Integrators who give one industrial robot several grippers need to change them without a person at the cell. They need a pneumatic robot tool changer: one half stays on the robot's wrist, another sits on each tool, and the robot joins and parts them by itself. Dealers stock the halves separately, so any robot half must lock any tool half, and worn contacts and seals must come out with hand tools. It works in factory air with oil mist, in any attitude. A tool must stay on if the air fails, leave freely when released, and never lock when offered half a turn round. The cell reads "locked" and "unlocked" with the user's own magnetic switches, 3 mm across and 12 mm long, which need 2.5 mT.

| Need | Target or limit |
|---|---|
| Volume | 300 a year |
| Payload | 30 kg |
| Static moments at lowest locking pressure | bending 70 N m, torsion 100 N m |
| Return to place | within 0.04 mm |
| Locking air | 0.4 to 0.7 MPa |
| Air to the tool | 8 lines at 0.8 MPa; four G1/8 and four M5 ports on each half |
| Signals | 15 paths, 24 V, 2 A, 15-way high-density D-sub |
| Drop on loss of air | 0.5 mm at most |
| Robot's docking error | 0.5 mm sideways, 1.5 mm short |
| Life | 1 million changes |
| Height between robot and tool faces, coupled | 70 mm at most |
| Width | 110 mm diameter; connectors up to 85 mm from the axis |
| Mass, both halves | 1.8 kg at most |
| Robot and tool faces | four M6 screws on an 84 mm circle at 60, 120, 240 and 300° from the connectors; two 5 mm dowels on a 92 mm circle at 95 and 275° |

The designer's answer:

### How hard the halves must be pulled together

The payload weighs 30 × 9.81 = 294 N. Bending tips the tool about the rim of the mating face. With 100 mm plates and a 0.5 mm chamfer that rim lies 49.5 mm out, so 70 N m asks for 70 / 0.0495 = 1,414 N. Eight air joints with 5.7 mm lips at 0.8 MPa push the plates apart with 163 N, and fifteen spring contacts add 15 N. Together that is 1,886 N, with some margin wanted for squeezing the rubber. I aim for 2 kN or more at 0.4 MPa.

### A wedge, because a bare piston doesn't fit

A piston that pulls directly needs 1,886 / 0.4 = 4,715 mm², a 77 mm bore. The holes for the M6 bolts reach in to a radius of 38.7 mm, so that bore leaves no wall beside them. It also lets go when the air does.

I use a 44 mm bore (1,520 mm²) and multiply its force. The piston drives a cam down between four 12 mm balls. They move out through a collar and press up under a ring in the tool plate, touching it at 45°. An 8° ramp multiplies by 1 / tan 8° = 7.1 before friction. Air at 0.4 MPa gives 608 N and the safety spring 53 N, so 4.7 kN in theory. Greased, I estimate 2.7 kN at 0.49 MPa, which scales to 2.2 kN at 0.4.

The angle is a compromise. At 15° the 661 N would give 2.5 kN before friction, too little after it. At 4° the 0.15 mm of summed tolerances would use 0.15 / tan 4° = 2.1 mm of stroke, more than the 2 mm held in reserve. At 8°, balls, ring and collar give by an estimated 0.8 mm of stroke at 0.7 MPa. The rest covers 1.2 × tan 8° = 0.17 mm of looseness, so any master can lock any tool plate.

### Holding on without air

A spring of 4.4 N/mm pushes the piston toward lock: 93 N unlocked, 53 N locked. A payload hanging on the axis pushes the cam back with only 294 × tan 8° = 41 N, even without friction. If a jolt or an off-centre payload overcomes the spring, the balls reach a straight land in the cam's track, which no radial force can push back. They move in from a radius of 16.26 to 16.10 mm, so the tool drops about 0.15 mm. From the very end of the stroke it would be about 0.46 mm, as the hollow seat is steeper there.

With an off-centre payload that would make about 0.7 mm at the far rim, over the 0.5 mm allowed. Each master therefore needs a pilot-operated check valve for the lock hose, to be fitted close to the port and opened by air from the unlock hose. It isn't in the model yet. If the supply fails, it would trap the air behind the piston. At that end the balls touch the seat at 39° instead of 45°, so the full 1,886 N presses them inward with 1,886 / tan 39° = 2,329 N and pushes the cam back with 2,329 × tan 8° = 327 N. The spring, down to 44 N there, leaves 283 N to the trapped air, so 283 / 1,520 = 0.19 MPa is enough.

### Hard steel where the balls press

At 0.7 MPa without friction, each ball sees (1,064 + 53) / (4 × tan 8°) = 1,987 N; 2,000 N is the proof load. Cam and ring are through-hardened 100Cr6. The track is hollow with a radius of 8 mm and the seat with 10 mm, to spread the load of a 6 mm radius ball. Greased contact pressure at 0.7 MPa is estimated at 2.9 GPa on the cam and 3.3 GPa on the ring, against a static limit of 4.2.

The collar is hardened 42CrMo4. About 330 mm² of steel remains between its ball holes, so 8,000 N makes 24 MPa. Eight M3 screws of class 12.9 hold it with 1,000 N each. The ring's flange bears upward on a shoulder in the tool body, so its own six screws carry no clamp load.

### Finding the same place, one way round

Two pins on an 80 mm circle locate the plates and take the torsion. Each pin hole may be 0.02 mm out of place, so two round bushes with 0.015 mm of play could jam. One bush is therefore round and the other slotted by 0.4 mm toward the axis.

Torsion gives 100 / 0.08 = 1,250 N per pin, and half the payload adds 147 N. This acts 3.7 mm from the root of the thinner pin, where 30 mm³ of section modulus remains around the M4 thread: 173 MPa, easy for 42CrMo4.

The guide pin is 8 mm and the key pin 7 mm. Turned half round, the thick pin's taper jams in the 7 mm slot almost 9 mm before the plates meet, out of the balls' reach.

Two lugs, 22 mm wide in a 24 mm slot, reach 24.5 mm and enter first. Light ball plungers in their flanks centre them. They run in 0.2 mm flutes without a detent, so a released tool can leave by its own weight.

### Stacking the height

The master's 36 mm is a sum, from the mating face: collar top at 9, stroke 11, piston head 6.5, stop 1.2, cover spigot 2, cover 6, and 0.3 so that the robot's face touches only the body. The tool plate is 25 mm, just deeper than the lugs.

The piston is 303 stainless, which leaves the field of its ring magnet alone. Its rod and the cam slide in the hardened collar, so only an O-ring touches the anodised cylinder.

### Air, signals and switches across the joint

Each of the eight line ports meets a 3.4 mm drilling from the mating face. On the master a moulded nitrile seal stands 0.7 mm proud there, held by a bead in a groove.

Acetal blocks on the rims carry the D-subs. The master has plug-in spring probes and the tool fixed contacts. Each block stands 0.3 mm back, so that only the plates are clamped. The wires loop into a niche in the plate's rim, long enough to click into the D-sub while it is still outside the block.

The user's switches sit in 3 mm bores that end 1.2 mm from the cylinder. I estimate 9.7 mT at the unlock switch and 5.9 mT at the lock switch.

### Making 300 a year

Nearly every face of the bodies is a fit, a seal or a port and needs cutting anyway, so I cut them from 6061-T6 bar and anodise them. The master's lugs are milled from the solid. Cam, collar, ring, pins and bushes are turned, hardened and ground. Grinding the ring's bore, seat and shoulder in one holding keeps the seat true to the face that carries it. The signal blocks are milled from plate. Only the port seals, 2,400 a year, get a mould. The spring works at every change, so it is shot-peened. Balls, O-rings, magnet, plungers, dowels, contacts and D-subs are bought, as the check valve will be.

### Assembly and service

Dowels, plungers, port seals and pins go into the master first, then the collar. The balls are loaded from inside it. The piston enters from the robot side and the cam from below, with a track at each ball; a pin spanner holds the piston while the cam's screw is tightened. Spring and cover close the cylinder. The tool plate takes its bushes, ring and dowels. Wired signal blocks go on last. Probes pull out of their sleeves, and port seals out of their pockets, from the mating face.

### Check against the brief

- **Payload and bending:** to be tested. The estimated clamp of 2.2 kN exceeds the 1,886 N needed, but the far edge of the joint begins to unload at roughly 25 N m at the lowest pressure. How far it gapes at 70 N m must be worked out before release; if the port seals can't follow, the cylinder needs a larger bore, and the cam and ring must then be made to bear the higher ball load.
- **Torsion:** met in the weaker pin, 173 MPa against about 900 MPa of yield; the pressure of the pins' shanks on the aluminium is still to be worked out.
- **Return to place:** met at the drawn play, 0.015 mm at the pins and under 0.03 mm at the rim. Play of 0.022 mm would use up the limit, so pins and bushes still need diameter tolerances, and their wear a test.
- **Locking air:** locking as above. Unlocking at 0.4 MPa has about 435 N before seal friction, against an estimated need of 280 N; to be tested.
- **Air lines and signals:** ports, paths and connectors met; leakage at 0.8 MPa, continuity and heating with 2 A in every path to be tested.
- **Drop without air:** met in the normal lock, 0.15 mm on the axis and about 0.23 mm at the far rim if an off-centre payload tilts the plate. From the very end of the stroke the spring alone would miss it: 0.46 mm on the axis, but about 0.7 mm at the far rim. There it is missed as drawn. The check valve must be added; with it the limit is met only while 0.19 MPa stays behind the piston, and missed once the air has leaked below that. How long the valve holds is to be tested, and how long it must hold is a question for the buyer, still open. It keeps the cylinder charged, so before anyone opens the cover it must be unlocked, with the tool set down, and after that the air shut off and vented, as unlocking fills the other side of the piston.
- **Docking error:** 0.5 mm sideways met by the tapers, the collar's 1.5 mm nose and the 1 mm beside each lug. Drawing in 30 kg from 1.5 mm is to be tested at 0.4 MPa.
- **Life:** to be tested. The spring's estimated fatigue safety is only 1.2 over the full stroke, which its maker must confirm.
- **Height and width:** met, 61 mm, 100 mm, and 75.3 mm to the connector's end.
- **Mass:** met by estimate, 1.55 kg.
- **Robot and tool faces, wrong-way tool:** met; the turned tool stops almost 9 mm short, and the balls catch the ring only within 5.9 mm.
- **Any half with any half:** met if the 0.15 mm tolerance sum is held.
- **Free release, switches, oil mist and attitude:** to be tested.
- **Wear parts out with hand tools:** met for probes and seals. The tool's fixed contacts are pressed in and barbed, so their removal is to be tested; if it spoils the block, they must become plug-in too.
- **Volume:** suits the chosen processes; not costed.

Three weak spots stay open. At proof load the ring's contact reaches an estimated 4.0 of 4.2 GPa, so the seat's 10 mm radius must be made closer to the ball's. The stroke reserve leaves little for wear, 0.17 - 0.15 = 0.02 mm, so the tolerances must be tightened. The lock switch also closes with no tool present, so the cell must check that through a signal path. That takes one of the fifteen, and the buyer has yet to agree.

design.py (build123d, millimetres) builds the pieces and their assembly, and ends with product, the parts list, where each made piece names the folder of its shop programs. Its other words: bodies: what moves as one, the first standing still; joins: how the copies of a body hold; joints: a tree, each at 0 in the pose drawn; holds_by: the pair that keeps a setting, or hand, or load; stops: copies that meet at the end of a range; followers: pushed along until they touch; springs: their two ends; cables: drawn only; order: each copy with the way it comes from, and how far; show: about six seconds of the product at work; stands: false if it is held, hung or bolted down; mounted: what a wall, door or bench holds; comes_out: pulls right out; pushed: stays until it is moved on; part_of: the larger machine; yearly: how many are made in a year; spec: the ratings, loads, sizes and flows of such a product; aside: pushed off its place meanwhile; drives: what moves each axis; tools: tool points with their payload; tolerances: datums, sizes and fits that matter, by piece. Part 1 of 2:

FILE: design.py
"""Pneumatic robot tool changer for 30 kg: a master plate with a ball lock, and a tool plate."""
from math import acos, cos, degrees, radians, sin, sqrt, tan

from build123d import *


# Both plates. Each has z = 0 on its mating face; angles count from the signal blocks.
PLATE_D, MASTER_H, TOOL_H = 100, 36, 25
EDGE, LEAD, ROOT = 0.5, 0.3, 0.5  # chamfers of rims and of holes; radius in the corners of hardened pieces
BREAK = 0.2  # on the cut edges that a hand meets: ports, holes and notches in the rims
GAP, WITHDRAWAL = 21, 25  # between the plates as the lugs enter; to come clear
BOLT_PCD, BOLT_ANGLES = 84, (60, 120, 240, 300)
BOLT_D, BOLT_CBORE_D, BOLT_CBORE_H = 6.6, 10.5, 7  # for ISO 4762 M6
DOWEL_PCD, DOWEL_ANGLE, DOWEL_D, DOWEL_L, DOWEL_PROUD = 92, 95, 5, 12, 6
TOOL_DOWEL_L, TOOL_DOWEL_PROUD = 8, 4  # short, so that their holes stay well clear of the G1/8 threads
DOWEL_HOLE_D, DOWEL_SPARE = 4.99, 0.3  # reamed for a light press fit on ISO 2338 m6; room under a dowel

# Threads: major diameter, pitch, tap drill. A tapped depth includes three pitches for the tap's lead.
M3, M4, M5 = (3, 0.5, 2.5), (4, 0.7, 3.3), (5, 0.8, 4.2)
G18 = (9.73, 0.907, 8.8)  # ISO 228 G1/8
M3_CLEAR, M3_CBORE_D, M3_CBORE_H = 3.4, 6, 3.2
BUTTON_CBORE_D, BUTTON_CBORE_H = 6.2, 2  # for ISO 7380 M3
M4_CLEAR, M4_CBORE_D, M4_CBORE_H = 4.5, 8, 4.2
M5_CLEAR = 5.5

# Air lines through both plates
LARGE_PORT_ANGLES, SMALL_PORT_ANGLES = (85, 105), (75, 95)  # each with its opposite
PORT_FACE_R = 49.2
LARGE_SPOT_D, LARGE_TAP_H, LARGE_DRILL_H, LARGE_LINE_R = 14, 11, 12.5, 34.5  # 8 of full thread for ISO 1179-2 studs
SMALL_SPOT_D, SMALL_TAP_H, SMALL_DRILL_H, SMALL_LINE_R = 9, 7.6, 9, 43.5  # 5 of full thread
MASTER_LARGE_Z, MASTER_SMALL_Z, TOOL_LARGE_Z, TOOL_SMALL_Z = 22.5, 11, -17, -7.5
LINE_D = 3.4
LINE_PAST, LINK_D, DRILL_POINT = 1.8, 4, 140
SEAL_POCKET_D, SEAL_POCKET_H, SEAL_GROOVE_D, SEAL_GROOVE_H = 7, 4, 7.8, 1.2
SEAL_D, SEAL_PROUD, SEAL_SHOULDER, SEAL_LIP_D, SEAL_BORE = 7.4, 0.7, 1, 5.7, 4.4
SEAL_BEAD_D, SEAL_BEAD_H = 8, 1.1  # the bead holds the seal in its groove

# Cylinder and cover
RECESS_D, COVER_D, COVER_H, COVER_SUNK = 65, 64.6, 6, 0.3
COVER_PCD, COVER_SCREWS, COVER_TAP_H, COVER_DRILL_H = 54, 6, 10.5, 12  # depths
BORE_D, FLOOR_Z, BORE_LEAD = 44, 8, 0.8
SPIGOT_D, SPIGOT_H, BUMPER_D, BUMPER_H = 43.9, 2, 20, 1.2
COVER_SEAL_D, FACE_SEAL_H = 48, 1.15  # O-ring 45 x 1.5
DRIVE_PORT_ANGLE, LOCK_PORT_Z, UNLOCK_PORT_Z, DRIVE_LINE_D = 165, 26.3, 9.5, 2.5
COVER_Z = MASTER_H - COVER_SUNK - COVER_H
PISTON_TOP = COVER_Z - SPIGOT_H - BUMPER_H

# Piston and safety spring. Cam and rod guide the piston; only its O-ring touches the aluminium bore
PISTON_D, PISTON_H, ROD_D = 43.75, 6.5, 15.9
LOCK_STROKE, STROKE = 9, 11  # wedged tight; with the reserve for tolerances and wear
PISTON_GROOVE_D, PISTON_GROOVE_W = 39.8, 3.3  # O-ring 39 x 2.5
ROD_PILOT_D, ROD_PILOT_L, ROD_LEAD, ROD_TAP_H, ROD_DRILL_H = 9.97, 2.5, 1.5, 9, 10.3
SPANNER_D, SPANNER_H, SPANNER_PCD = 3, 2.5, 30
MAGNET_D, MAGNET_BORE, MAGNET_H, MAGNET_PLAY, MAGNET_GROOVE_W = 36, 28, 2, 0.2, 8
SPRING_D, SPRING_WIRE, SPRING_COILS, SPRING_FREE = 12, 1.5, 10, 43
SPRING_POCKET_D, SPRING_FOOT_Z, SPRING_HEAD_Z = 12.5, 11, 33
MAGNET_Z = PISTON_TOP - PISTON_H + MAGNET_PLAY

# Cam and balls. Each ball runs in a hollow track, and the ribs between the tracks slide in the collar.
# Radii are those of a track's floor, and heights count from the cam's tip
BALL_D, BALL_PLAY, BALL_Z, BALL_COUNT, BALL_ANGLE = 12, 0.2, -11, 4, 45
CAM_D, CAM_L, CAM_TOP_Z, CAM_SEAT_D, CAM_SEAT_H = 23.96, 12, 1.8, 10, 3
TRACK_R, TRACK_BLEND, LAND_R, LAND_START, LAND_END, CREST_R = 8, 1, 10.1, 5.8, 7.5, 10.6
ENTRY_ANGLE, LOCK_ANGLE, SEAT_ANGLE = 35, 8, 45
LOCK_END = LAND_END + (CREST_R - LAND_R) / tan(radians(LOCK_ANGLE))
BALL_ON_CAM = BALL_Z - CAM_TOP_Z + CAM_L  # height of a ball's centre, unlocked
BALL_IN_R = LAND_R + BALL_D / 2 / cos(radians(ENTRY_ANGLE)) - (LAND_START - BALL_ON_CAM) * tan(radians(ENTRY_ANGLE))
BALL_LOCK_R = LAND_R + BALL_D / 2 / cos(radians(LOCK_ANGLE)) + (BALL_ON_CAM + LOCK_STROKE - LAND_END) * tan(radians(LOCK_ANGLE))

# Ball collar
COLLAR_D, COLLAR_L, COLLAR_NOSE = 38, 23, 1.5
COLLAR_BORE, COLLAR_ROOF_Z, ROD_BORE = 24, 2.5, 16
BALL_HOLE_D, BALL_LIP_D, BALL_LIP_R = BALL_D + BALL_PLAY, 11.85, 17.65
BALL_REST_R = (COLLAR_D - BALL_D) / 2  # a ball flush with the collar
BALL_OUT_R = BALL_LIP_R - sqrt(BALL_D ** 2 - BALL_LIP_D ** 2) / 2  # a ball against its lip
FLANGE_D, FLANGE_H, FLANGE_SUNK, FLANGE_PLAY, FLANGE_CORNER = 59, 5, 0.2, 0.2, 3.5
FLANGE_PCD, FLANGE_ANGLES, FLANGE_TAP_H, FLANGE_DRILL_H = 51, (54, 78, 102, 126), 7.8, 8.8
PILOT_BORE, PILOT_D, PILOT_SEAL_D = 34, 33.96, 37.8  # O-ring 34 x 1.5
ROD_GROOVE_D, ROD_GROOVE_W, ROD_GROOVE_Z = 19, 2.4, 5.8  # O-ring 16 x 1.8
COLLAR_TOP = PISTON_TOP - PISTON_H - STROKE

# Lugs on the master and the slot that takes them. Light plungers centre the lugs ahead of the pins: their balls run in
# shallow flutes at 410 MPa and catch nowhere, so that an unlocked tool plate leaves by its own weight.
LUG_W, LUG_END, LUG_L, LUG_CORNER, LUG_LEAD = 22, 37, 24.5, 3, 0.6
LUG_INNER_R, LUG_INNER_CORNER, LUG_STEP_X, LUG_STEP_L = 19.8, 2, 26, 19
SLOT_W, SLOT_END, SLOT_CORNER, MOUTH_D, MOUTH_LEAD = 24, 38, 4.5, 39, 1.2
PLUNGER_X, PLUNGER_Z, PLUNGER_BALL, PLUNGER_PROUD = 31, -20.3, 5, 1.6  # one in each flank
PLUNGER_D, PLUNGER_L, PLUNGER_RIM_D, PLUNGER_RIM_H = 6.08, 7, 6.5, 1
PLUNGER_HOLE_D, PLUNGER_HOLE_H, PLUNGER_SPOT_D = 6, 7.5, 6.6
FLUTE_D, FLUTE_H = 5.5, 0.2

# Locking ring, notched for the lugs down to a closed foot. Its seat is hollow, and rounded into the bore
RING_SEAT_D, RING_D, RING_BORE, RING_LEAD, RING_FOOT_BORE = 54, 53.96, 38.3, 0.8, 39
RING_TOP, RING_SHOULDER, RING_FLANGE_H, RING_SEAT_TOP = -3.3, -20.8, 4, -3
RING_FOOT = RING_SHOULDER - RING_FLANGE_H
RING_GROOVE_D, RING_GROOVE_Z, RING_GROOVE_ROOT = 45.6, -17, 1
RING_FLANGE_D, RING_RECESS_D, RING_FLATS = 69.6, 70, 51
RING_NOTCH_W, RING_NOTCH_Z, RING_NOTCH_ROOT, RING_NOTCH_LEAD = 23, -20, 2, 0.8
RING_PCD, RING_ANGLES = 60, (55, 90, 125)
SEAT_HOLLOW, SEAT_EDGE = 10, 1
SEAT_TOUCH_R = BALL_LOCK_R + BALL_D / 2 * cos(radians(SEAT_ANGLE))
SEAT_TOUCH_Z = BALL_Z + BALL_D / 2 * sin(radians(SEAT_ANGLE))
SEAT_CENTRE = (SEAT_TOUCH_R - SEAT_HOLLOW * cos(radians(SEAT_ANGLE)), SEAT_TOUCH_Z - SEAT_HOLLOW * sin(radians(SEAT_ANGLE)))
SEAT_FOOT_ANGLE = degrees(acos((RING_GROOVE_D / 2 - SEAT_CENTRE[0]) / SEAT_HOLLOW))
SEAT_EDGE_ANGLE = degrees(acos((RING_BORE / 2 + SEAT_EDGE - SEAT_CENTRE[0]) / (SEAT_HOLLOW + SEAT_EDGE)))

# Guide pins and bushes. The guide pin locates, in a round bush. The key pin stops the turn, in a bush that is slotted toward
# the axis and forgives the pitch; it is thinner, so that a tool plate turned round stops 9 mm short and cannot be locked.
PIN_PCD, PIN_ANGLE = 80, 40
GUIDE_D, PIN_L, PIN_STRAIGHT, PIN_TAPER, PIN_TIP_ROUND = 8, 22, 6, 4, 1.2
KEY_D, KEY_SLOT, PIN_PLAY = 7, 0.4, 0.015
PIN_COLLAR_D, PIN_COLLAR_H, PIN_SHANK_D, PIN_SHANK, PIN_TAP_H, PIN_DRILL_H = 10.6, 1.5, 8.02, 8, 8.1, 9.2
PIN_SPOT_D, PIN_SPOT_H, PIN_HOLE_D, PIN_HOLE_H, PIN_SCREW_Z = 11, 1.6, 8, 9, 18
BUSH_SEAT_D, BUSH_D, BUSH_L, BUSH_SEAT_H, BUSH_MOUTH, PIN_CLEAR_D = 12, 12.03, 9, 9.2, 1, 7.5

# Seats for two magnetic switches, D3 x 12, 2.5 mT along their axis, which the user adds. Each ends at the cylinder's wall, and its
# lead rises through a bore into a notch in the robot face. One is level with the piston's magnet when unlocked; the lock
# switch lies so low that it closes only as the balls reach the safety land.
SENSOR_ANGLE, SENSOR_D, UNLOCK_SENSOR_Z, NOTCH_R, NOTCH_W, NOTCH_H = 138, 3, 21.5, 40, 6, 4
LOCK_SENSOR_Z, SENSOR_WALL, SENSOR_LEAD_D = 8.5, 1.2, 5
SENSORS = ((SENSOR_ANGLE, LOCK_SENSOR_Z), (SENSOR_ANGLE + 180, UNLOCK_SENSOR_Z))
SENSOR_H = (PLATE_D - BORE_D) / 2 - SENSOR_WALL

# Blind holes in the tool plate's rim
RIM_HOLE_ANGLES, RIM_HOLE_D, RIM_HOLE_H, RIM_HOLE_Z = (35, 145), 4, 3, -4.5

# Signal blocks; their heights count from their own mating faces
BLOCK_SET = 0.3  # each stands back from its plate's mating face, so that only the plates are clamped
BLOCK_W, BLOCK_FACE_X, BLOCK_FACE_W, BLOCK_BEVEL_X = 58, 68.5, 36, 60
MASTER_BLOCK_H, TOOL_BLOCK_H, MASTER_DSUB_Z, TOOL_DSUB_Z = 26, 24, 17.5, -15
BLOCK_SCREW_Y, BLOCK_SCREW_Z, BLOCK_SCREW_X, BLOCK_CBORE_D = 23.5, 12, 62.5, 7.5
BLOCK_SPOT_D, BLOCK_SPOT_X, BLOCK_TAP_X, BLOCK_DRILL_X = 4, 42.8, 36, 35.2
ROOM_W, ROOM_X, ROOM_CORNER, MASTER_ROOM_Z, TOOL_ROOM_Z = 34, 63, 3.5, (6.5, 24), (-21.5, -3.5)  # wide enough for a nut driver
WINDOW_W, WINDOW_H, WINDOW_CORNER = 19.8, 11.2, 2.2
CONTACT_X, CONTACT_PITCH, CONTACT_GRID = 58, (3.5, 4.5), (3, 5)
CONTACT_D, CONTACT_PROUD, CONTACT_RIM_D, CONTACT_RIM_H = 2, 2, 2.8, 0.4
BARB_D, BARB_L, BARB_AT = 2.1, 1, 1.5
TAIL_D, TAIL_L, CONTACT_SHANK = 1, 1.5, 4
WELL_SIZE, WELL_H, WELL_CORNER = (11.5, 23), 2.8, 2.2
SLEEVE_L, SLEEVE_BORE, PROBE_D, PROBE_L, PROBE_RIM_D = 5.5, 1.6, 1.62, 5.4, 2.2
PROBE_TIP_D, PROBE_TIP_L, PROBE_TIP_Z, PROBE_TRAVEL = 1.3, 4.5, -0.3, 2.5
WIRE_D, WIRE_PITCH, WIRE_BEND, LOOP_X = 0.8, 0.9, 2.5, 49.5
NICHE_X, NICHE_SIZE = 44, (22, 12)  # in each plate's rim, for the wires' slack
MASTER_TAIL_Z, TOOL_TAIL_Z = WELL_H + SLEEVE_L + TAIL_L, -CONTACT_SHANK - TAIL_L
LOOP_RISE = 2 * WIRE_BEND + (CONTACT_GRID[0] - 1) * WIRE_PITCH  # from the tails to the loops' centre
MASTER_NICHE_Z, TOOL_NICHE_Z = BLOCK_SET + MASTER_TAIL_Z + LOOP_RISE, -BLOCK_SET + TOOL_TAIL_Z - LOOP_RISE

# D-sub, shell size E, 15 ways, for crimp contacts (IEC 60807-3)
DSUB_FLANGE, DSUB_FLANGE_H, DSUB_SCREWS, DSUB_SHELL_H = (30.8, 12.5), 0.8, 25, 6
DSUB_PLUG, DSUB_SOCKET, DSUB_BACK, DSUB_BACK_H = (17.7, 9.1), (16.3, 7.9), (19.3, 10.7), 5.5
DSUB_PITCH, DSUB_ROW, DSUB_PIN_D, DSUB_HOLE_D, DSUB_CAVITY_D, DSUB_CAVITY_H = 2.29, 1.98, 0.76, 1.1, 1.5, 2
DIMPLE_D, DIMPLE_H, DIMPLE_PITCH, DIMPLES = 1.8, 0.25, 4, 3  # earthing dimples in the plug's shell
JACK_AF, JACK_H, JACK_STUD, JACK_HOLE_D = 4.75, 4.8, 12, 3.2  # stud and hole

UP = (Align.CENTER, Align.CENTER, Align.MIN)
DOWN = (Align.CENTER, Align.CENTER, Align.MAX)


def opposed(*angles):
    return [a + half for half in (0, 180) for a in angles]


def polar(r, angle, z=0):
    return r * cos(radians(angle)), r * sin(radians(angle)), z


def circle_of(r, angles, z=0, under=False):
    """Places on a circle; from under, holes are drilled upward."""
    return [Location(polar(r, a, z), (180 * under, 0, 0)) for a in angles]


def on_rim(r, angles, z):
    """Places that look radially outward."""
    return [Plane(polar(r, a, z), x_dir=(0, 0, 1), z_dir=polar(1, a)).location for a in angles]


def along_x(x, ys, z):
    return [Plane((x, y, z), x_dir=(0, 1, 0), z_dir=(1, 0, 0)).location for y in ys]


def half_section(points):
    """Half the section of a round piece, as (radius, z)."""
    with BuildSketch(Plane.XZ) as section:
        Polygon(*points, align=None)
    return section.sketch


def rims(part, *circles):
    """The round edges of these radii and heights."""
    return [e for e in part.edges().filter_by(GeomType.CIRCLE) if any(abs(e.radius - r) + abs(e.arc_center.Z - z) < 0.001 for r, z in circles)]


def rim_mouths(plate):
    """The edges in which ports and holes meet a plate's rim."""
    rim = plate.faces().filter_by(GeomType.CYLINDER).sort_by(SortBy.AREA)[-1]
    return [edge for mouth in rim.inner_wires() for edge in mouth.edges()]


def chamfered_hole(d, depth, lead=LEAD):
    CounterSinkHole(d / 2, d / 2 + lead, depth, counter_sink_angle=90)


def tapped_hole(thread, tap_depth, drill_depth):
    major, _, core = thread
    Cylinder(major / 2, tap_depth, align=DOWN, mode=Mode.SUBTRACT)
    Cylinder(core / 2, drill_depth, align=DOWN, mode=Mode.SUBTRACT)


def small_port():
    Cylinder(SMALL_SPOT_D / 2, 1, align=UP, mode=Mode.SUBTRACT)
    tapped_hole(M5, SMALL_TAP_H, SMALL_DRILL_H)
    chamfered_hole(M5[0], 1)


def air_lines(large_z, small_z):
    """Eight radial ports, each met by a drilling from the mating face."""
    with Locations(on_rim(PORT_FACE_R, opposed(*LARGE_PORT_ANGLES), large_z)):
        Cylinder(LARGE_SPOT_D / 2, 1, align=UP, mode=Mode.SUBTRACT)
        tapped_hole(G18, LARGE_TAP_H, LARGE_DRILL_H)
        chamfered_hole(G18[0], 1)
        Cylinder(LINK_D / 2, PORT_FACE_R - LARGE_LINE_R, align=DOWN, mode=Mode.SUBTRACT)
    with Locations(on_rim(PORT_FACE_R, opposed(*SMALL_PORT_ANGLES), small_z)):
        small_port()
    for r, angles, z in ((LARGE_LINE_R, LARGE_PORT_ANGLES, large_z), (SMALL_LINE_R, SMALL_PORT_ANGLES, small_z)):
        with Locations(circle_of(r, opposed(*angles), under=z > 0)):
            Hole(LINE_D / 2, abs(z) + LINE_PAST)
            with Locations((0, 0, -abs(z) - LINE_PAST)):
                Cone(0, LINE_D / 2, LINE_D / 2 / tan(radians(DRILL_POINT / 2)), align=DOWN, mode=Mode.SUBTRACT)


def block_seat(screw_z, niche_z):
    """Two threads for a signal block, and the niche behind it."""
    with Locations(along_x(BLOCK_SPOT_X, (-BLOCK_SCREW_Y, BLOCK_SCREW_Y), screw_z)):
        Cylinder(BLOCK_SPOT_D / 2, 5, align=UP, mode=Mode.SUBTRACT)
        tapped_hole(M3, BLOCK_SPOT_X - BLOCK_TAP_X, BLOCK_SPOT_X - BLOCK_DRILL_X)
    extrude(niche_outline(niche_z), PLATE_D / 2 - NICHE_X, mode=Mode.SUBTRACT)


def niche_outline(z):
    with BuildSketch(Plane.YZ.offset(NICHE_X)) as niche:
        with Locations((0, z)):
            RectangleRounded(*NICHE_SIZE, ROOM_CORNER)
    return niche.sketch


def dsub_pins(male):
    """Pins 1 to 15 as seen from the mouth, wide side up: pin 1 is at the left of a plug, and at the right of a socket."""
    hand = 1 if male else -1
    return [(hand * (j - 2 + (0.25 if row else -0.25)) * DSUB_PITCH, row * DSUB_ROW) for row in (1, 0, -1) for j in range(5)]


def lug_outline(grow=0.0):
    with BuildSketch() as lugs:
        RectangleRounded(2 * (LUG_END + grow), LUG_W + 2 * grow, LUG_CORNER + grow)
        Circle(LUG_INNER_R - grow, mode=Mode.SUBTRACT)
        fillet([v for v in lugs.vertices() if abs(v.X) < LUG_INNER_R], LUG_INNER_CORNER + grow)
    return lugs.sketch


def flange_outline(play=0.0):
    """The collar's flange, notched for the lugs; with play, its pocket in the master."""
    lugs = lug_outline(FLANGE_PLAY - play)
    with BuildSketch() as flange:
        Circle(FLANGE_D / 2 + play)
        add(lugs, mode=Mode.SUBTRACT)
        fillet([v for v in flange.vertices() if abs(v.X) > LUG_STEP_X and abs(v.Y) < LUG_W], FLANGE_CORNER - FLANGE_PLAY + play)
    return flange.sketch


def slot_outline():
    with BuildSketch() as slot:
        RectangleRounded(2 * SLOT_END, SLOT_W, SLOT_CORNER)
        Circle(MOUTH_D / 2)
    return slot.sketch


def block_outline():
    with BuildSketch() as block:
        side = [(0, BLOCK_W / 2), (BLOCK_BEVEL_X, BLOCK_W / 2), (BLOCK_FACE_X, BLOCK_FACE_W / 2)]
        Polygon(*[(x, -y) for x, y in side], *side[::-1], align=None)
        Circle(PLATE_D / 2, mode=Mode.SUBTRACT)
    return block.sketch


CONTACTS = [(CONTACT_X + (i - (CONTACT_GRID[0] - 1) / 2) * CONTACT_PITCH[0], (j - (CONTACT_GRID[1] - 1) / 2) * CONTACT_PITCH[1])
            for i in range(CONTACT_GRID[0]) for j in range(CONTACT_GRID[1])]
LINES = ([polar(LARGE_LINE_R, a) for a in opposed(*LARGE_PORT_ANGLES)]
         + [polar(SMALL_LINE_R, a) for a in opposed(*SMALL_PORT_ANGLES)])
BALL_ANGLES = [BALL_ANGLE + k * 360 / BALL_COUNT for k in range(BALL_COUNT)]
COVER_ANGLES = [k * 360 / COVER_SCREWS for k in range(COVER_SCREWS)]
PLUNGERS = [Plane((x, side * LUG_W / 2, PLUNGER_Z), z_dir=(0, side, 0)) for side in (-1, 1) for x in (PLUNGER_X, -PLUNGER_X)]
FLUTES = [(x, side * (SLOT_W / 2 + FLUTE_H - FLUTE_D / 2)) for side in (-1, 1) for x in (PLUNGER_X, -PLUNGER_X)]


def make_master_body():
    lugs, pocket = lug_outline(), flange_outline(FLANGE_PLAY)
    r, bore, seal_z = PLATE_D / 2, BORE_D / 2, COVER_Z - FACE_SEAL_H
    cylinder = half_section([
        (0, 0), (PILOT_BORE / 2, 0), (PILOT_BORE / 2, FLOOR_Z), (bore, FLOOR_Z), (bore, seal_z - BORE_LEAD),
        (bore + BORE_LEAD * tan(radians(30)), seal_z), (COVER_SEAL_D / 2, seal_z), (COVER_SEAL_D / 2, COVER_Z),
        (RECESS_D / 2, COVER_Z), (RECESS_D / 2, MASTER_H - LEAD), (RECESS_D / 2 + LEAD, MASTER_H), (0, MASTER_H)])
    with BuildPart() as body:
        Cylinder(r, MASTER_H, align=UP)
        chamfer(body.edges().filter_by(GeomType.CIRCLE), EDGE)
        # lugs, stepped to pass over the locking ring
        extrude(lugs, -LUG_L)
        chamfer(body.edges().group_by(Axis.Z)[0], LUG_LEAD)
        with Locations((0, 0, -LUG_STEP_L)):
            Box(2 * LUG_STEP_X, PLATE_D, LUG_L, align=DOWN, mode=Mode.SUBTRACT)
        with Locations([p.location for p in PLUNGERS]):
            CounterBoreHole(PLUNGER_HOLE_D / 2, PLUNGER_SPOT_D / 2, PLUNGER_RIM_H, PLUNGER_HOLE_H)
        # cylinder, and the seats of cover and collar
        revolve(cylinder, Axis.Z, mode=Mode.SUBTRACT)
        extrude(pocket, FLANGE_H, mode=Mode.SUBTRACT)
        Cylinder(PILOT_SEAL_D / 2, FLANGE_H + FACE_SEAL_H, align=UP, mode=Mode.SUBTRACT)
        with Locations(circle_of(COVER_PCD / 2, COVER_ANGLES, COVER_Z)):
            tapped_hole(M4, COVER_TAP_H, COVER_DRILL_H)
        with Locations(circle_of(FLANGE_PCD / 2, opposed(*FLANGE_ANGLES), FLANGE_H, under=True)):
            tapped_hole(M3, FLANGE_TAP_H, FLANGE_DRILL_H)
        # robot face: four M6 bolts and two dowels
        with Locations(circle_of(BOLT_PCD / 2, BOLT_ANGLES, MASTER_H)):
            chamfered_hole(BOLT_D, MASTER_H)
        with Locations(circle_of(BOLT_PCD / 2, BOLT_ANGLES, under=True)):
            chamfered_hole(BOLT_CBORE_D, BOLT_CBORE_H)
        with Locations(circle_of(DOWEL_PCD / 2, opposed(DOWEL_ANGLE), MASTER_H)):
            chamfered_hole(DOWEL_HOLE_D, DOWEL_L - DOWEL_PROUD + DOWEL_SPARE)
        # guide pins, pressed in and screwed from behind
        with Locations(circle_of(PIN_PCD / 2, opposed(PIN_ANGLE), MASTER_H)):
            chamfered_hole(M4_CBORE_D, MASTER_H - PIN_SCREW_Z)
            Hole(M4_CLEAR / 2, MASTER_H)
        with Locations(circle_of(PIN_PCD / 2, opposed(PIN_ANGLE), under=True)):
            Hole(PIN_SPOT_D / 2, PIN_SPOT_H)
        with Locations(circle_of(PIN_PCD / 2, opposed(PIN_ANGLE), PIN_SPOT_H, under=True)):
            chamfered_hole(PIN_HOLE_D, PIN_HOLE_H - PIN_SPOT_H, EDGE)
        # seats of the lock and unlock switches, and the ways of their leads
        with BuildSketch(Plane.XY.offset(MASTER_H)):
            with PolarLocations(r, 2, SENSOR_ANGLE):
                SlotCenterToCenter(2 * (r - NOTCH_R), NOTCH_W)
        extrude(amount=NOTCH_H, both=True, mode=Mode.SUBTRACT)
        chamfer(body.edges(Select.NEW).filter_by(GeomType.HYPERBOLA, reverse=True), BREAK)
        for angle, z in SENSORS:
            with Locations(on_rim(r, [angle], z)):
                Hole(SENSOR_D / 2, SENSOR_H)
            with Locations(polar(NOTCH_R, angle, MASTER_H)):
                Hole(SENSOR_LEAD_D / 2, MASTER_H - z + SENSOR_LEAD_D / 2)
        # air lines and the pockets of their seals
        air_lines(MASTER_LARGE_Z, MASTER_SMALL_Z)
        with Locations([Location(p, (180, 0, 0)) for p in LINES]):
            chamfered_hole(SEAL_POCKET_D, SEAL_POCKET_H)
        with Locations([(x, y, SEAL_POCKET_H) for x, y, _ in LINES]):
            Cylinder(SEAL_GROOVE_D / 2, SEAL_GROOVE_H, align=DOWN, mode=Mode.SUBTRACT)
        # lock and unlock ports
        for z in (LOCK_PORT_Z, UNLOCK_PORT_Z):
            with Locations(on_rim(PORT_FACE_R, [DRIVE_PORT_ANGLE], z)):
                small_port()
                Hole(DRIVE_LINE_D / 2, PORT_FACE_R - bore + 1)
        chamfer(rim_mouths(body), BREAK)
        block_seat(BLOCK_SET + BLOCK_SCREW_Z, MASTER_NICHE_Z)
    return body.part


def make_tool_body():
    slot = slot_outline()
    with BuildPart() as body:
        Cylinder(PLATE_D / 2, TOOL_H, align=DOWN)
        extrude(slot, -TOOL_H, mode=Mode.SUBTRACT)
        chamfer(body.faces().sort_by(Axis.Z)[-1].edges() + body.faces().sort_by(Axis.Z)[0].outer_wire().edges(), EDGE)
        chamfered_hole(MOUTH_D, TOOL_H, MOUTH_LEAD)
        with Locations(FLUTES):
            Hole(FLUTE_D / 2, TOOL_H)
        # seat of the locking ring, from the tool side
        with Locations(Location((0, 0, -TOOL_H), (180, 0, 0))):
            Hole(RING_RECESS_D / 2, TOOL_H + RING_SHOULDER)
        with Locations(Location((0, 0, RING_SHOULDER), (180, 0, 0))):
            chamfered_hole(RING_SEAT_D, RING_SEAT_TOP - RING_SHOULDER, EDGE)
        with Locations(circle_of(RING_PCD / 2, opposed(*RING_ANGLES), RING_SHOULDER, under=True)):
            tapped_hole(M3, FLANGE_TAP_H, FLANGE_DRILL_H)
        # tool face: four M6 bolts and two dowels
        with Locations(circle_of(BOLT_PCD / 2, BOLT_ANGLES)):
            chamfered_hole(BOLT_CBORE_D, BOLT_CBORE_H)
        with Locations(circle_of(BOLT_PCD / 2, BOLT_ANGLES, -TOOL_H, under=True)):
            chamfered_hole(BOLT_D, TOOL_H)
        with Locations(circle_of(DOWEL_PCD / 2, opposed(DOWEL_ANGLE), -TOOL_H, under=True)):
            chamfered_hole(DOWEL_HOLE_D, TOOL_DOWEL_L - TOOL_DOWEL_PROUD + DOWEL_SPARE)
        # guide bushes
        with Locations(circle_of(PIN_PCD / 2, opposed(PIN_ANGLE))):
            chamfered_hole(BUSH_SEAT_D, BUSH_SEAT_H)
            Hole(PIN_CLEAR_D / 2, TOOL_H)
        with Locations(on_rim(PLATE_D / 2, opposed(*RIM_HOLE_ANGLES), RIM_HOLE_Z)):
            Hole(RIM_HOLE_D / 2, RIM_HOLE_H)
        air_lines(TOOL_LARGE_Z, TOOL_SMALL_Z)
        chamfer(rim_mouths(body), BREAK)
        block_seat(-BLOCK_SET - BLOCK_SCREW_Z, TOOL_NICHE_Z)
    return body.part


def make_cover():
    """z = 0 is the face that lies in the master's recess."""
    r, spigot, foot = COVER_D / 2, SPIGOT_D / 2, -SPIGOT_H - BUMPER_H
    section = half_section([
        (0, COVER_H), (r - LEAD, COVER_H), (r, COVER_H - LEAD), (r, LEAD), (r - LEAD, 0), (spigot, 0),
        (spigot, LEAD - SPIGOT_H), (spigot - LEAD, -SPIGOT_H), (BUMPER_D / 2, -SPIGOT_H), (BUMPER_D / 2, foot), (0, foot)])
    with BuildPart() as cover:
        revolve(section, Axis.Z)
        with Locations(Location((0, 0, foot), (180, 0, 0))):
            chamfered_hole(SPRING_POCKET_D, SPRING_HEAD_Z - PISTON_TOP, EDGE)
        with Locations(circle_of(COVER_PCD / 2, COVER_ANGLES, COVER_H)):
            CounterBoreHole(M4_CLEAR / 2, M4_CBORE_D / 2, M4_CBORE_H, COVER_H)
    return cover.part


def make_piston():
    """z = 0 is the rod's shoulder, on which the cam is tightened."""
    r, rod, pilot, top = PISTON_D / 2, ROD_D / 2, ROD_PILOT_D / 2, PISTON_TOP - CAM_TOP_Z
    under = top - PISTON_H
    section = half_section([
        (0, -ROD_PILOT_L), (pilot - EDGE, -ROD_PILOT_L), (pilot, EDGE - ROD_PILOT_L), (pilot, 0), (rod - EDGE, 0), (rod, ROD_LEAD), (rod, under),
        (r - EDGE, under), (r, under + EDGE), (r, top - EDGE), (r - EDGE, top), (0, top)])
    with BuildPart() as piston:
        revolve(section, Axis.Z)
        with BuildSketch(Plane.XY.offset(top - PISTON_H / 2)):
            Circle(BORE_D)
            Circle(PISTON_GROOVE_D / 2, mode=Mode.SUBTRACT)
        extrude(amount=PISTON_GROOVE_W / 2, both=True, mode=Mode.SUBTRACT)
        with BuildSketch(Plane.XY.offset(under)):
            Circle((MAGNET_D + MAGNET_PLAY) / 2)
            Circle((MAGNET_D + MAGNET_PLAY) / 2 - MAGNET_GROOVE_W, mode=Mode.SUBTRACT)
        extrude(amount=MAGNET_H + MAGNET_PLAY, mode=Mode.SUBTRACT)
        with Locations((0, 0, top)):
            chamfered_hole(SPRING_POCKET_D, PISTON_TOP - SPRING_FOOT_Z, EDGE)
        with Locations(Location((0, 0, -ROD_PILOT_L), (180, 0, 0))):
            tapped_hole(M5, ROD_TAP_H, ROD_DRILL_H)
        with Locations(circle_of(SPANNER_PCD / 2, opposed(0), top)):
            Hole(SPANNER_D / 2, SPANNER_H)
    return piston.part


def track_axis():
    """The centre line of a ball track, as (radius, z): entry ramp, blend, safety land, locking ramp, crest."""
    entry, blend = radians(ENTRY_ANGLE), TRACK_R + TRACK_BLEND
    land_z, mitre = LAND_START + TRACK_BLEND * tan(entry / 2), TRACK_R * tan(radians(LOCK_ANGLE / 2))
    ramp_r, ramp_z = LAND_R - TRACK_BLEND + blend * cos(entry), land_z - blend * sin(entry)
    return [(ramp_r - TRACK_R * tan(entry), ramp_z - TRACK_R), (ramp_r, ramp_z), (LAND_R + TRACK_R, land_z),
            (LAND_R + TRACK_R, LAND_END - mitre), (CREST_R + TRACK_R, LOCK_END - mitre), (CREST_R + TRACK_R, CAM_L + 1)]


def ball_track():
    start, ramp_end, land_start, *rest = track_axis()
    with BuildPart() as track:
        with BuildLine(Plane.XZ) as path:
            Line(start, ramp_end)
            RadiusArc(ramp_end, land_start, -TRACK_R - TRACK_BLEND)
            Polyline(land_start, *rest)
        with BuildSketch(Plane(path.wire() @ 0, x_dir=(0, 1, 0), z_dir=path.wire() % 0)):
            Circle(TRACK_R)
        sweep(path=path.wire(), transition=Transition.RIGHT)
    return track.part


def make_cam():
    """Hard right through. Greased, at 0.7 MPa, a ball presses on its track with 2.9 GPa; the static limit of the steel is 4.2."""
    track = ball_track()
    with BuildPart() as cam:
        Cylinder(CAM_D / 2, CAM_L, align=UP)
        chamfer(cam.edges().filter_by(GeomType.CIRCLE), EDGE)
        with PolarLocations(0, BALL_COUNT, BALL_ANGLE):
            add(track, mode=Mode.SUBTRACT)
        with Locations((0, 0, CAM_L)):
            chamfered_hole(CAM_SEAT_D, CAM_SEAT_H, EDGE)
            Hole(M5_CLEAR / 2, CAM_L)
        fillet(rims(cam, (CAM_SEAT_D / 2, CAM_L - CAM_SEAT_H)), ROOT)
    return cam.part


def make_ball_collar():
    """z = 0 is the master's mating face; the flange lies a little behind it."""
    r, inside, rod, pilot = COLLAR_D / 2, COLLAR_BORE / 2, ROD_BORE / 2, PILOT_D / 2
    flange = flange_outline()
    section = half_section([
        (inside + EDGE, -COLLAR_L), (r - COLLAR_NOSE, -COLLAR_L), (r, COLLAR_NOSE - COLLAR_L), (r, FLANGE_H), (pilot, FLANGE_H),
        (pilot, COLLAR_TOP - EDGE), (pilot - EDGE, COLLAR_TOP), (rod + EDGE, COLLAR_TOP), (rod, COLLAR_TOP - EDGE),
        (rod, COLLAR_ROOF_Z), (inside, COLLAR_ROOF_Z), (inside, EDGE - COLLAR_L)])
    with BuildPart() as collar:
        with BuildSketch(Plane.XY.offset(FLANGE_SUNK)):
            add(flange)
        extrude(amount=FLANGE_H - FLANGE_SUNK)
        Hole(r - 1, FLANGE_H)
        revolve(section, Axis.Z)
        with Locations((0, 0, ROD_GROOVE_Z)):
            Cylinder(ROD_GROOVE_D / 2, ROD_GROOVE_W, mode=Mode.SUBTRACT)
        groove = [(ROD_GROOVE_D / 2, ROD_GROOVE_Z + side * ROD_GROOVE_W / 2) for side in (-1, 1)]
        fillet(rims(collar, (r, FLANGE_SUNK), (inside, COLLAR_ROOF_Z), (pilot, FLANGE_H), *groove), ROOT)
        # a loaded ball runs on the floor of its hole, in line with the lip that keeps it in
        with Locations(on_rim(BALL_LIP_R, BALL_ANGLES, BALL_Z + BALL_PLAY / 2)):
            Cylinder(BALL_HOLE_D / 2, BALL_D, align=DOWN, mode=Mode.SUBTRACT)
        with Locations(on_rim(BALL_LIP_R, BALL_ANGLES, BALL_Z)):
            Hole(BALL_LIP_D / 2, 2)
        with Locations(circle_of(FLANGE_PCD / 2, opposed(*FLANGE_ANGLES), under=True)):
            CounterBoreHole(M3_CLEAR / 2, M3_CBORE_D / 2, M3_CBORE_H, FLANGE_H)
    return collar.part


def on_seat(angle, depth=0.0):
    """A point of the ring's hollow seat, as (radius, z), or that deep in the steel behind it."""
    return SEAT_CENTRE[0] + (SEAT_HOLLOW + depth) * cos(radians(angle)), SEAT_CENTRE[1] + (SEAT_HOLLOW + depth) * sin(radians(angle))


def make_locking_ring():
    """Its flange bears on the tool body, so the clamp load passes the screws by. Greased, at 0.7 MPa, a ball presses on the seat
    with 3.3 GPa, 1.3 mm from the rounded edge; without air it lies 0.7 mm from it, on a patch that reaches half as far."""
    r, bore, flange, foot = RING_D / 2, RING_BORE / 2, RING_FLANGE_D / 2, RING_FOOT
    groove, foot_bore = RING_GROOVE_D / 2, RING_FOOT_BORE / 2
    bore_end, seat_top, seat_foot = (bore, on_seat(SEAT_EDGE_ANGLE, SEAT_EDGE)[1]), on_seat(SEAT_EDGE_ANGLE), on_seat(SEAT_FOOT_ANGLE)
    with BuildPart() as ring:
        with BuildSketch(Plane.XZ):
            with BuildLine():
                Polyline(bore_end, (bore, RING_TOP - RING_LEAD), (bore + RING_LEAD, RING_TOP), (r - EDGE, RING_TOP), (r, RING_TOP - EDGE),
                         (r, RING_SHOULDER), (flange - EDGE, RING_SHOULDER), (flange, RING_SHOULDER - EDGE), (flange, foot), (foot_bore, foot),
                         (foot_bore, RING_GROOVE_Z - EDGE), (foot_bore + EDGE, RING_GROOVE_Z), (groove, RING_GROOVE_Z), seat_foot)
                RadiusArc(seat_foot, seat_top, -SEAT_HOLLOW)
                RadiusArc(seat_top, bore_end, SEAT_EDGE)
            make_face()
        revolve(axis=Axis.Z)
        fillet(rims(ring, (groove, RING_GROOVE_Z)), RING_GROOVE_ROOT)
        fillet(rims(ring, (r, RING_SHOULDER)), ROOT)
        Box(RING_FLATS, PLATE_D, PLATE_D, mode=Mode.INTERSECT)
        with BuildSketch(Plane.YZ):
            with Locations((0, RING_NOTCH_Z)):
                RectangleRounded(RING_NOTCH_W, TOOL_H, RING_NOTCH_ROOT, align=(Align.CENTER, Align.MIN))
            with Locations((0, RING_TOP)):
                Trapezoid(RING_NOTCH_W + 2 * RING_NOTCH_LEAD, RING_NOTCH_LEAD, 45, rotation=180, align=(Align.CENTER, Align.MIN))
        extrude(amount=RING_FLATS, both=True, mode=Mode.SUBTRACT)
        with Locations(circle_of(RING_PCD / 2, opposed(*RING_ANGLES), foot, under=True)):
            CounterBoreHole(M3_CLEAR / 2, BUTTON_CBORE_D / 2, BUTTON_CBORE_H, RING_FLANGE_H)
    return ring.part


def taper_pin(d):
    """For a bush of that bore; z = 0 is the master's mating face."""
    r, collar, shank = (d - PIN_PLAY) / 2, PIN_COLLAR_D / 2, PIN_SHANK_D / 2
    section = half_section([
        (0, -PIN_L), ((d - PIN_TAPER) / 2, -PIN_L), (r, -PIN_STRAIGHT), (r, PIN_SPOT_H - PIN_COLLAR_H), (collar, PIN_SPOT_H - PIN_COLLAR_H),
        (collar, PIN_SPOT_H), (shank, PIN_SPOT_H), (shank, PIN_SHANK - EDGE), (shank - EDGE, PIN_SHANK), (0, PIN_SHANK)])
    with BuildPart() as pin:
        revolve(section, Axis.Z)
        fillet(pin.edges().group_by(Axis.Z)[0], PIN_TIP_ROUND)
        fillet(rims(pin, (r, PIN_SPOT_H - PIN_COLLAR_H)), ROOT)
        with Locations((0, 0, PIN_SHANK)):
            tapped_hole(M4, PIN_TAP_H, PIN_DRILL_H)
    return pin.part


def make_guide_pin():
    return taper_pin(GUIDE_D)


def make_key_pin():
    return taper_pin(KEY_D)


def bush_blank():
    with BuildPart() as blank:
        Cylinder(BUSH_D / 2, BUSH_L, align=UP)
        chamfer(blank.edges().group_by(Axis.Z)[0], EDGE)
    return blank.part


def make_guide_bush():
    """The bore has its size once the bush is pressed in."""
    blank = bush_blank()
    with BuildPart() as bush:
        add(blank)
        with Locations((0, 0, BUSH_L)):
            chamfered_hole(GUIDE_D, BUSH_L, BUSH_MOUTH)
    return bush.part


def make_key_bush():
    """Slotted along x; the press mandrel clocks it by the slot."""
    blank = bush_blank()
    with BuildPart() as bush:
        add(blank)
        with BuildSketch():
            SlotCenterToCenter(KEY_SLOT, KEY_D)
        extrude(amount=BUSH_L, mode=Mode.SUBTRACT)
        with Locations((0, 0, BUSH_L)):
            CounterSinkHole(KEY_D / 2 - 1, KEY_D / 2 + BUSH_MOUTH, BUSH_L, counter_sink_angle=90)
    return bush.part


def make_port_seal():
    """z = 0 is the master's mating face; the lip stands proud of it."""
    r, bore, bead, bead_z = SEAL_D / 2, SEAL_BORE / 2, SEAL_BEAD_D / 2, SEAL_POCKET_H - SEAL_BEAD_H
    section = half_section([(bore, -SEAL_PROUD), (SEAL_LIP_D / 2, -SEAL_PROUD), (r, SEAL_SHOULDER), (r, bead_z), (bead, bead_z),
                            (bead, SEAL_POCKET_H - EDGE), (bead - EDGE, SEAL_POCKET_H), (bore, SEAL_POCKET_H)])
    with BuildPart() as seal:
        revolve(section, Axis.Z)
    return seal.part


def make_safety_spring():
    with BuildPart() as spring:
        with BuildSketch():
            Circle(SPRING_D / 2)
            Circle(SPRING_D / 2 - SPRING_WIRE, mode=Mode.SUBTRACT)
        extrude(amount=SPRING_HEAD_Z - SPRING_FOOT_Z)
    return spring.part


def signal_housing(height, room_z, dsub_z):
    """A block on a plate's rim; a negative height hangs under the mating face."""
    outline, way = block_outline(), 1 if height > 0 else -1
    with BuildPart() as block:
        extrude(outline, abs(height), dir=(0, 0, way))
        # room for the wires, closed by the plate's rim
        with BuildSketch(Plane.YZ.offset(ROOM_X)):
            with Locations((0, sum(room_z) / 2)):
                RectangleRounded(ROOM_W, room_z[1] - room_z[0], ROOM_CORNER)
        extrude(amount=-ROOM_X, mode=Mode.SUBTRACT)
        with BuildSketch(Plane.YZ.offset(BLOCK_FACE_X)):
            with Locations((0, dsub_z)):
                RectangleRounded(WINDOW_W, WINDOW_H, WINDOW_CORNER)
                with GridLocations(DSUB_SCREWS, 0, 2, 1):
                    Circle(JACK_HOLE_D / 2)
        extrude(amount=ROOM_X - BLOCK_FACE_X, mode=Mode.SUBTRACT)
        with Locations(along_x(BLOCK_FACE_X, (-BLOCK_SCREW_Y, BLOCK_SCREW_Y), way * BLOCK_SCREW_Z)):
            CounterBoreHole(M3_CLEAR / 2, BLOCK_CBORE_D / 2, BLOCK_FACE_X - BLOCK_SCREW_X, BLOCK_FACE_X)
        with Locations(CONTACTS):
            Cylinder(CONTACT_D / 2, abs(height), mode=Mode.SUBTRACT)
    return block.part


def make_master_housing():
    block = signal_housing(MASTER_BLOCK_H, MASTER_ROOM_Z, MASTER_DSUB_Z)
    with BuildPart() as housing:
        add(block)
        # well that shelters the probes
        with BuildSketch():
            with Locations((CONTACT_X, 0)):
                RectangleRounded(*WELL_SIZE, WELL_CORNER)
        extrude(amount=WELL_H, mode=Mode.SUBTRACT)
    return housing.part


def make_tool_housing():
    return signal_housing(-TOOL_BLOCK_H, TOOL_ROOM_Z, TOOL_DSUB_Z)


# Bought parts


def make_screw(d, length):
    """ISO 4762."""
    head, key = {3: (5.5, 2.5), 4: (7, 3)}[d]
    with BuildPart() as screw:
        Cylinder(head / 2, d, align=UP)
        Cylinder(d / 2, length, align=DOWN)
        chamfer(screw.edges().group_by(Axis.Z)[0] + screw.edges().group_by(Axis.Z)[-1], d / 10)
        with BuildSketch(Plane.XY.offset(d)):
            RegularPolygon(key / 2, 6, major_radius=False)
        extrude(amount=-0.55 * d, mode=Mode.SUBTRACT)
    return screw.part


def make_button_screw(d, length):
    """ISO 7380."""
    head, key, high, tip = 0.95 * d, {3: 2, 5: 3}[d], 0.55 * d, 0.38 * d
    with BuildPart() as screw:
        with BuildSketch(Plane.XZ):
            with BuildLine():
                Polyline((0.4 * d, high), (0, high), (0, -length), (tip, -length), (d / 2, d / 2 - tip - length),
                         (d / 2, 0), (head, 0), (head, d / 12))
                RadiusArc((head, d / 12), (0.4 * d, high), -d)
            make_face()
        revolve(axis=Axis.Z)
        with BuildSketch(Plane.XY.offset(high)):
            RegularPolygon(key / 2, 6, major_radius=False)
        extrude(amount=-0.35 * d, mode=Mode.SUBTRACT)
    return screw.part


def make_lock_nut():
    """ISO 10511 M3."""
    with BuildPart() as nut:
        with BuildSketch():
            RegularPolygon(5.5 / 2, 6, major_radius=False, rotation=30)
        extrude(amount=2.4)
        Cylinder(5.2 / 2, 4, align=UP)
        chamfer(nut.edges().group_by(Axis.Z)[-1], 0.4)
        Hole(M3[0] / 2)
    return nut.part


def make_dowel(length):
    with BuildPart() as dowel:
        Cylinder(DOWEL_D / 2, length, align=UP)
        chamfer(dowel.edges().filter_by(GeomType.CIRCLE), EDGE)
    return dowel.part


def make_ball(d):
    with BuildPart() as ball:
        Sphere(d / 2)
    return ball.part


def make_o_ring(bore, cord):
    with BuildPart() as ring:
        Torus((bore + cord) / 2, cord / 2)
    return ring.part


def make_magnet():
    with BuildPart() as magnet:
        Cylinder(MAGNET_D / 2, MAGNET_H, align=UP)
        Hole(MAGNET_BORE / 2)
    return magnet.part


def make_plunger_case():
    with BuildPart() as case:
        Cylinder(PLUNGER_D / 2, PLUNGER_L, align=DOWN)
        chamfer(case.edges().group_by(Axis.Z)[0], LEAD)
        Cylinder(PLUNGER_RIM_D / 2, PLUNGER_RIM_H, align=DOWN)
        Hole(PLUNGER_BALL / 2 + 0.03, PLUNGER_L - 0.5)
    return case.part


def make_probe_sleeve():
    """z = 0 is the face on which its rim seats."""
    with BuildPart() as sleeve:
        Cylinder(CONTACT_RIM_D / 2, CONTACT_RIM_H, align=DOWN)
        Cylinder(CONTACT_D / 2, SLEEVE_L, align=UP)
        chamfer(sleeve.edges().group_by(Axis.Z)[-1], LEAD)
        with Locations((0, 0, BARB_AT)):
            Cone(BARB_D / 2, CONTACT_D / 2, BARB_L, align=UP)
        Cylinder(TAIL_D / 2, SLEEVE_L + TAIL_L, align=UP)
        Hole(SLEEVE_BORE / 2, PROBE_L - LEAD)
    return sleeve.part


def make_probe_barrel():
    """z = 0 is the face on which its rim seats; it pulls out of its sleeve by that rim."""
    with BuildPart() as barrel:
        Cylinder(PROBE_RIM_D / 2, CONTACT_RIM_H, align=DOWN)
        Cylinder(PROBE_D / 2, PROBE_L, align=UP)
        chamfer(barrel.edges().group_by(Axis.Z)[-1], LEAD)
        Hole(PROBE_TIP_D / 2 + 0.03, PROBE_L - EDGE)
    return barrel.part


def make_probe_tip():
    with BuildPart() as tip:
        Cylinder(PROBE_TIP_D / 2, PROBE_TIP_L, align=UP)
    return tip.part


def make_contact():
    with BuildPart() as contact:
        Cylinder(CONTACT_D / 2, CONTACT_PROUD, align=UP)
        fillet(contact.edges().group_by(Axis.Z)[-1], 0.8)
        Cylinder(CONTACT_RIM_D / 2, CONTACT_RIM_H, align=UP)
        Cylinder(CONTACT_D / 2, CONTACT_SHANK, align=DOWN)
        chamfer(contact.edges().group_by(Axis.Z)[0], LEAD)
        with Locations((0, 0, -BARB_AT)):
            Cone(CONTACT_D / 2, BARB_D / 2, BARB_L, align=DOWN)
        Cylinder(TAIL_D / 2, CONTACT_SHANK + TAIL_L, align=DOWN)
    return contact.part


def d_shape(size, wall=0.0):
    with BuildSketch() as shape:
        Trapezoid(size[0] + 0.8 - 2 * wall, size[1] - 2 * wall, 80, rotation=180)
        fillet(shape.vertices(), 2.5 - wall)
    return shape.sketch

def make_dsub(male):
    """z = 0 is the back of the flange; the mouth looks along +z."""
    shell, mouth, back = d_shape(DSUB_PLUG if male else DSUB_SOCKET), d_shape(DSUB_PLUG, 0.4), d_shape(DSUB_BACK)
    with BuildPart() as dsub:
        extrude(shell, DSUB_FLANGE_H + DSUB_SHELL_H)
        if male:
            extrude(mouth, DSUB_FLANGE_H + DSUB_SHELL_H, mode=Mode.SUBTRACT)
        with BuildSketch():
            RectangleRounded(*DSUB_FLANGE, 1)
            with GridLocations(DSUB_SCREWS, 0, 2, 1):
                Circle(1.55, mode=Mode.SUBTRACT)
        extrude(amount=DSUB_FLANGE_H)
        extrude(back, -DSUB_BACK_H)
        with Locations([(x, y, -DSUB_BACK_H) for x, y in dsub_pins(male)]):
            Hole(DSUB_CAVITY_D / 2, DSUB_CAVITY_H)
        with Locations([(x, y, DSUB_FLANGE_H) for x, y in dsub_pins(male)]):
            if male:
                Cylinder(DSUB_PIN_D / 2, DSUB_SHELL_H - 1, align=UP)
            else:
                Cylinder(DSUB_HOLE_D / 2, DSUB_SHELL_H, align=UP, mode=Mode.SUBTRACT)
        if male:
            for side in (-1, 1):
                with Locations(Plane((0, side * DSUB_PLUG[1] / 2, DSUB_FLANGE_H + DSUB_SHELL_H / 2), x_dir=(1, 0, 0), z_dir=(0, side, 0))):
                    with GridLocations(DIMPLE_PITCH, 0, DIMPLES, 1):
                        Cone(DIMPLE_D / 4, DIMPLE_D / 2, DIMPLE_H, align=DOWN, mode=Mode.SUBTRACT)
    return dsub.part


def make_jack_screw():
    with BuildPart() as jack:
        with BuildSketch():
            RegularPolygon(JACK_AF / 2, 6, major_radius=False, rotation=30)
        extrude(amount=JACK_H)
        Cylinder(M3[0] / 2, JACK_STUD, align=DOWN)
        with Locations((0, 0, JACK_H)):
            Hole(1.4, JACK_H - 1)  # 4-40 UNC for the cable plug's screw
    return jack.part


TOOL_Z = TOOL_DOWEL_PROUD + TOOL_H
MASTER_Z = TOOL_Z + GAP
MASTER_BLOCK_Z, TOOL_BLOCK_Z = MASTER_Z + BLOCK_SET, TOOL_Z - BLOCK_SET
# Each D-sub has its wide side away from the mating face, so that like pins lie opposite each other.
PLUG_AT = along_x(BLOCK_FACE_X, [0], MASTER_BLOCK_Z + MASTER_DSUB_Z)[0]
SOCKET_AT = along_x(BLOCK_FACE_X, [0], TOOL_BLOCK_Z + TOOL_DSUB_Z)[0] * Rot(0, 0, 180)
# A plunger's ball lies against the mouth of its flute as the lugs enter the slot.
PLUNGER_OUT = (SLOT_W - LUG_W) / 2 + FLUTE_H + PLUNGER_BALL / 2 - sqrt((PLUNGER_BALL / 2) ** 2 - (GAP + PLUNGER_Z + EDGE - FLUTE_H) ** 2)

if __name__ == "__main__":
    master, tool = Pos(0, 0, MASTER_Z), Pos(0, 0, TOOL_Z)
    master_block, tool_block = Pos(0, 0, MASTER_BLOCK_Z), Pos(0, 0, TOOL_BLOCK_Z)
    m3x8, m3x25, m4x10, m4x16 = make_screw(3, 8), make_screw(3, 25), make_screw(4, 10), make_screw(4, 16)
    dowel, tool_dowel = make_dowel(DOWEL_L), make_dowel(TOOL_DOWEL_L)
    button, seal, jack = make_button_screw(3, 8), make_port_seal(), make_jack_screw()
    ball, plunger_case, plunger_ball = make_ball(BALL_D), make_plunger_case(), make_ball(PLUNGER_BALL)
    sleeve, barrel, tip, contact, nut = make_probe_sleeve(), make_probe_barrel(), make_probe_tip(), make_contact(), make_lock_nut()
    block_ys, jack_ys = (-BLOCK_SCREW_Y, BLOCK_SCREW_Y), (-DSUB_SCREWS / 2, DSUB_SCREWS / 2)
    assembly = Compound(children=[
        master * make_master_body(),  # Master body-1
        master * Pos(0, 0, COVER_Z) * make_cover(),  # Cover-1
        master * Pos(0, 0, COVER_Z - FACE_SEAL_H / 2) * make_o_ring(45, 1.5),  # Cover O-ring-1
        *[master * at * m4x10 for at in circle_of(COVER_PCD / 2, COVER_ANGLES, COVER_Z + COVER_H - M4_CBORE_H)],  # Cover screw
        master * Pos(0, 0, CAM_TOP_Z) * make_piston(),  # Piston-1
        master * Pos(0, 0, PISTON_TOP - PISTON_H / 2) * make_o_ring(39, 2.5),  # Piston O-ring-1
        master * Pos(0, 0, MAGNET_Z) * make_magnet(),  # Magnet-1
        master * Pos(0, 0, SPRING_FOOT_Z) * make_safety_spring(),  # Safety spring-1
        master * Pos(0, 0, CAM_TOP_Z - CAM_L) * make_cam(),  # Cam-1
        master * Pos(0, 0, CAM_TOP_Z - CAM_L) * Rot(180, 0, 0) * make_button_screw(5, 16),  # Cam screw-1
        master * make_ball_collar(),  # Ball collar-1
        master * Pos(0, 0, ROD_GROOVE_Z) * make_o_ring(16, 1.8),  # Rod O-ring-1
        master * Pos(0, 0, FLANGE_H + FACE_SEAL_H / 2) * make_o_ring(34, 1.5),  # Collar O-ring-1
        *[master * at * m3x8 for at in circle_of(FLANGE_PCD / 2, opposed(*FLANGE_ANGLES), M3_CBORE_H, under=True)],  # Collar screw
        *[master * at * ball for at in circle_of(BALL_REST_R, BALL_ANGLES, BALL_Z)],  # Lock ball
        master * Pos(polar(PIN_PCD / 2, PIN_ANGLE + 180)) * make_guide_pin(),  # Guide pin-1
        master * Pos(polar(PIN_PCD / 2, PIN_ANGLE)) * make_key_pin(),  # Key pin-1
        *[master * at * m4x16 for at in circle_of(PIN_PCD / 2, opposed(PIN_ANGLE), PIN_SCREW_Z)],  # Pin screw
        *[master * Pos(at) * seal for at in LINES],  # Port seal
        *[master * at.location * plunger_case for at in PLUNGERS],  # Plunger case
        *[master * at.offset(PLUNGER_OUT - PLUNGER_BALL / 2).location * plunger_ball for at in PLUNGERS],  # Plunger ball
        *[master * at * dowel for at in circle_of(DOWEL_PCD / 2, opposed(DOWEL_ANGLE), MASTER_H + DOWEL_PROUD - DOWEL_L)],  # Dowel
        master_block * make_master_housing(),  # Master housing-1
        *[master_block * Pos(x, y, WELL_H) * sleeve for x, y in CONTACTS],  # Probe sleeve
        *[master_block * Pos(x, y, WELL_H - CONTACT_RIM_H) * barrel for x, y in CONTACTS],  # Probe barrel
        *[master_block * Pos(x, y, PROBE_TIP_Z) * tip for x, y in CONTACTS],  # Probe tip
        PLUG_AT * make_dsub(male=True),  # D-sub plug-1
        *[master_block * at * jack for at in along_x(BLOCK_FACE_X + DSUB_FLANGE_H, jack_ys, MASTER_DSUB_Z)],  # Jack screw
        *[master_block * at * Rot(180, 0, 0) * nut for at in along_x(ROOM_X, jack_ys, MASTER_DSUB_Z)],  # Jack nut
        *[master_block * at * m3x25 for at in along_x(BLOCK_SCREW_X, block_ys, BLOCK_SCREW_Z)],  # Housing screw
        tool * make_tool_body(),  # Tool body-1
        tool * make_locking_ring(),  # Locking ring-1
        *[tool * at * button for at in circle_of(RING_PCD / 2, opposed(*RING_ANGLES), RING_FOOT + BUTTON_CBORE_H, under=True)],  # Ring screw
        tool * Pos(polar(PIN_PCD / 2, PIN_ANGLE + 180, -BUSH_SEAT_H)) * make_guide_bush(),  # Guide bush-1
        tool * Pos(polar(PIN_PCD / 2, PIN_ANGLE, -BUSH_SEAT_H)) * Rot(0, 0, PIN_ANGLE) * make_key_bush(),  # Key bush-1
        *[tool * at * tool_dowel for at in circle_of(DOWEL_PCD / 2, opposed(DOWEL_ANGLE), -TOOL_H - TOOL_DOWEL_PROUD)],  # Tool dowel
        tool_block * make_tool_housing(),  # Tool housing-1
        *[tool_block * Pos(x, y) * contact for x, y in CONTACTS],  # Contact
        SOCKET_AT * make_dsub(male=False),  # D-sub socket-1
        *[tool_block * at * jack for at in along_x(BLOCK_FACE_X + DSUB_FLANGE_H, jack_ys, TOOL_DSUB_Z)],  # Jack screw
        *[tool_block * at * Rot(180, 0, 0) * nut for at in along_x(ROOM_X, jack_ys, TOOL_DSUB_Z)],  # Jack nut
        *[tool_block * at * m3x25 for at in along_x(BLOCK_SCREW_X, block_ys, -BLOCK_SCREW_Z)],  # Housing screw
    ])


def copies(name, first, last):
    return [f"{name}-{k}" for k in range(first, last + 1)]


def put(names, way, travel):
    return {"put": names, "from": list(way), "travel": travel}


def made(folder, material, finish):
    return {"folder": folder, "material": material, "finish": finish}
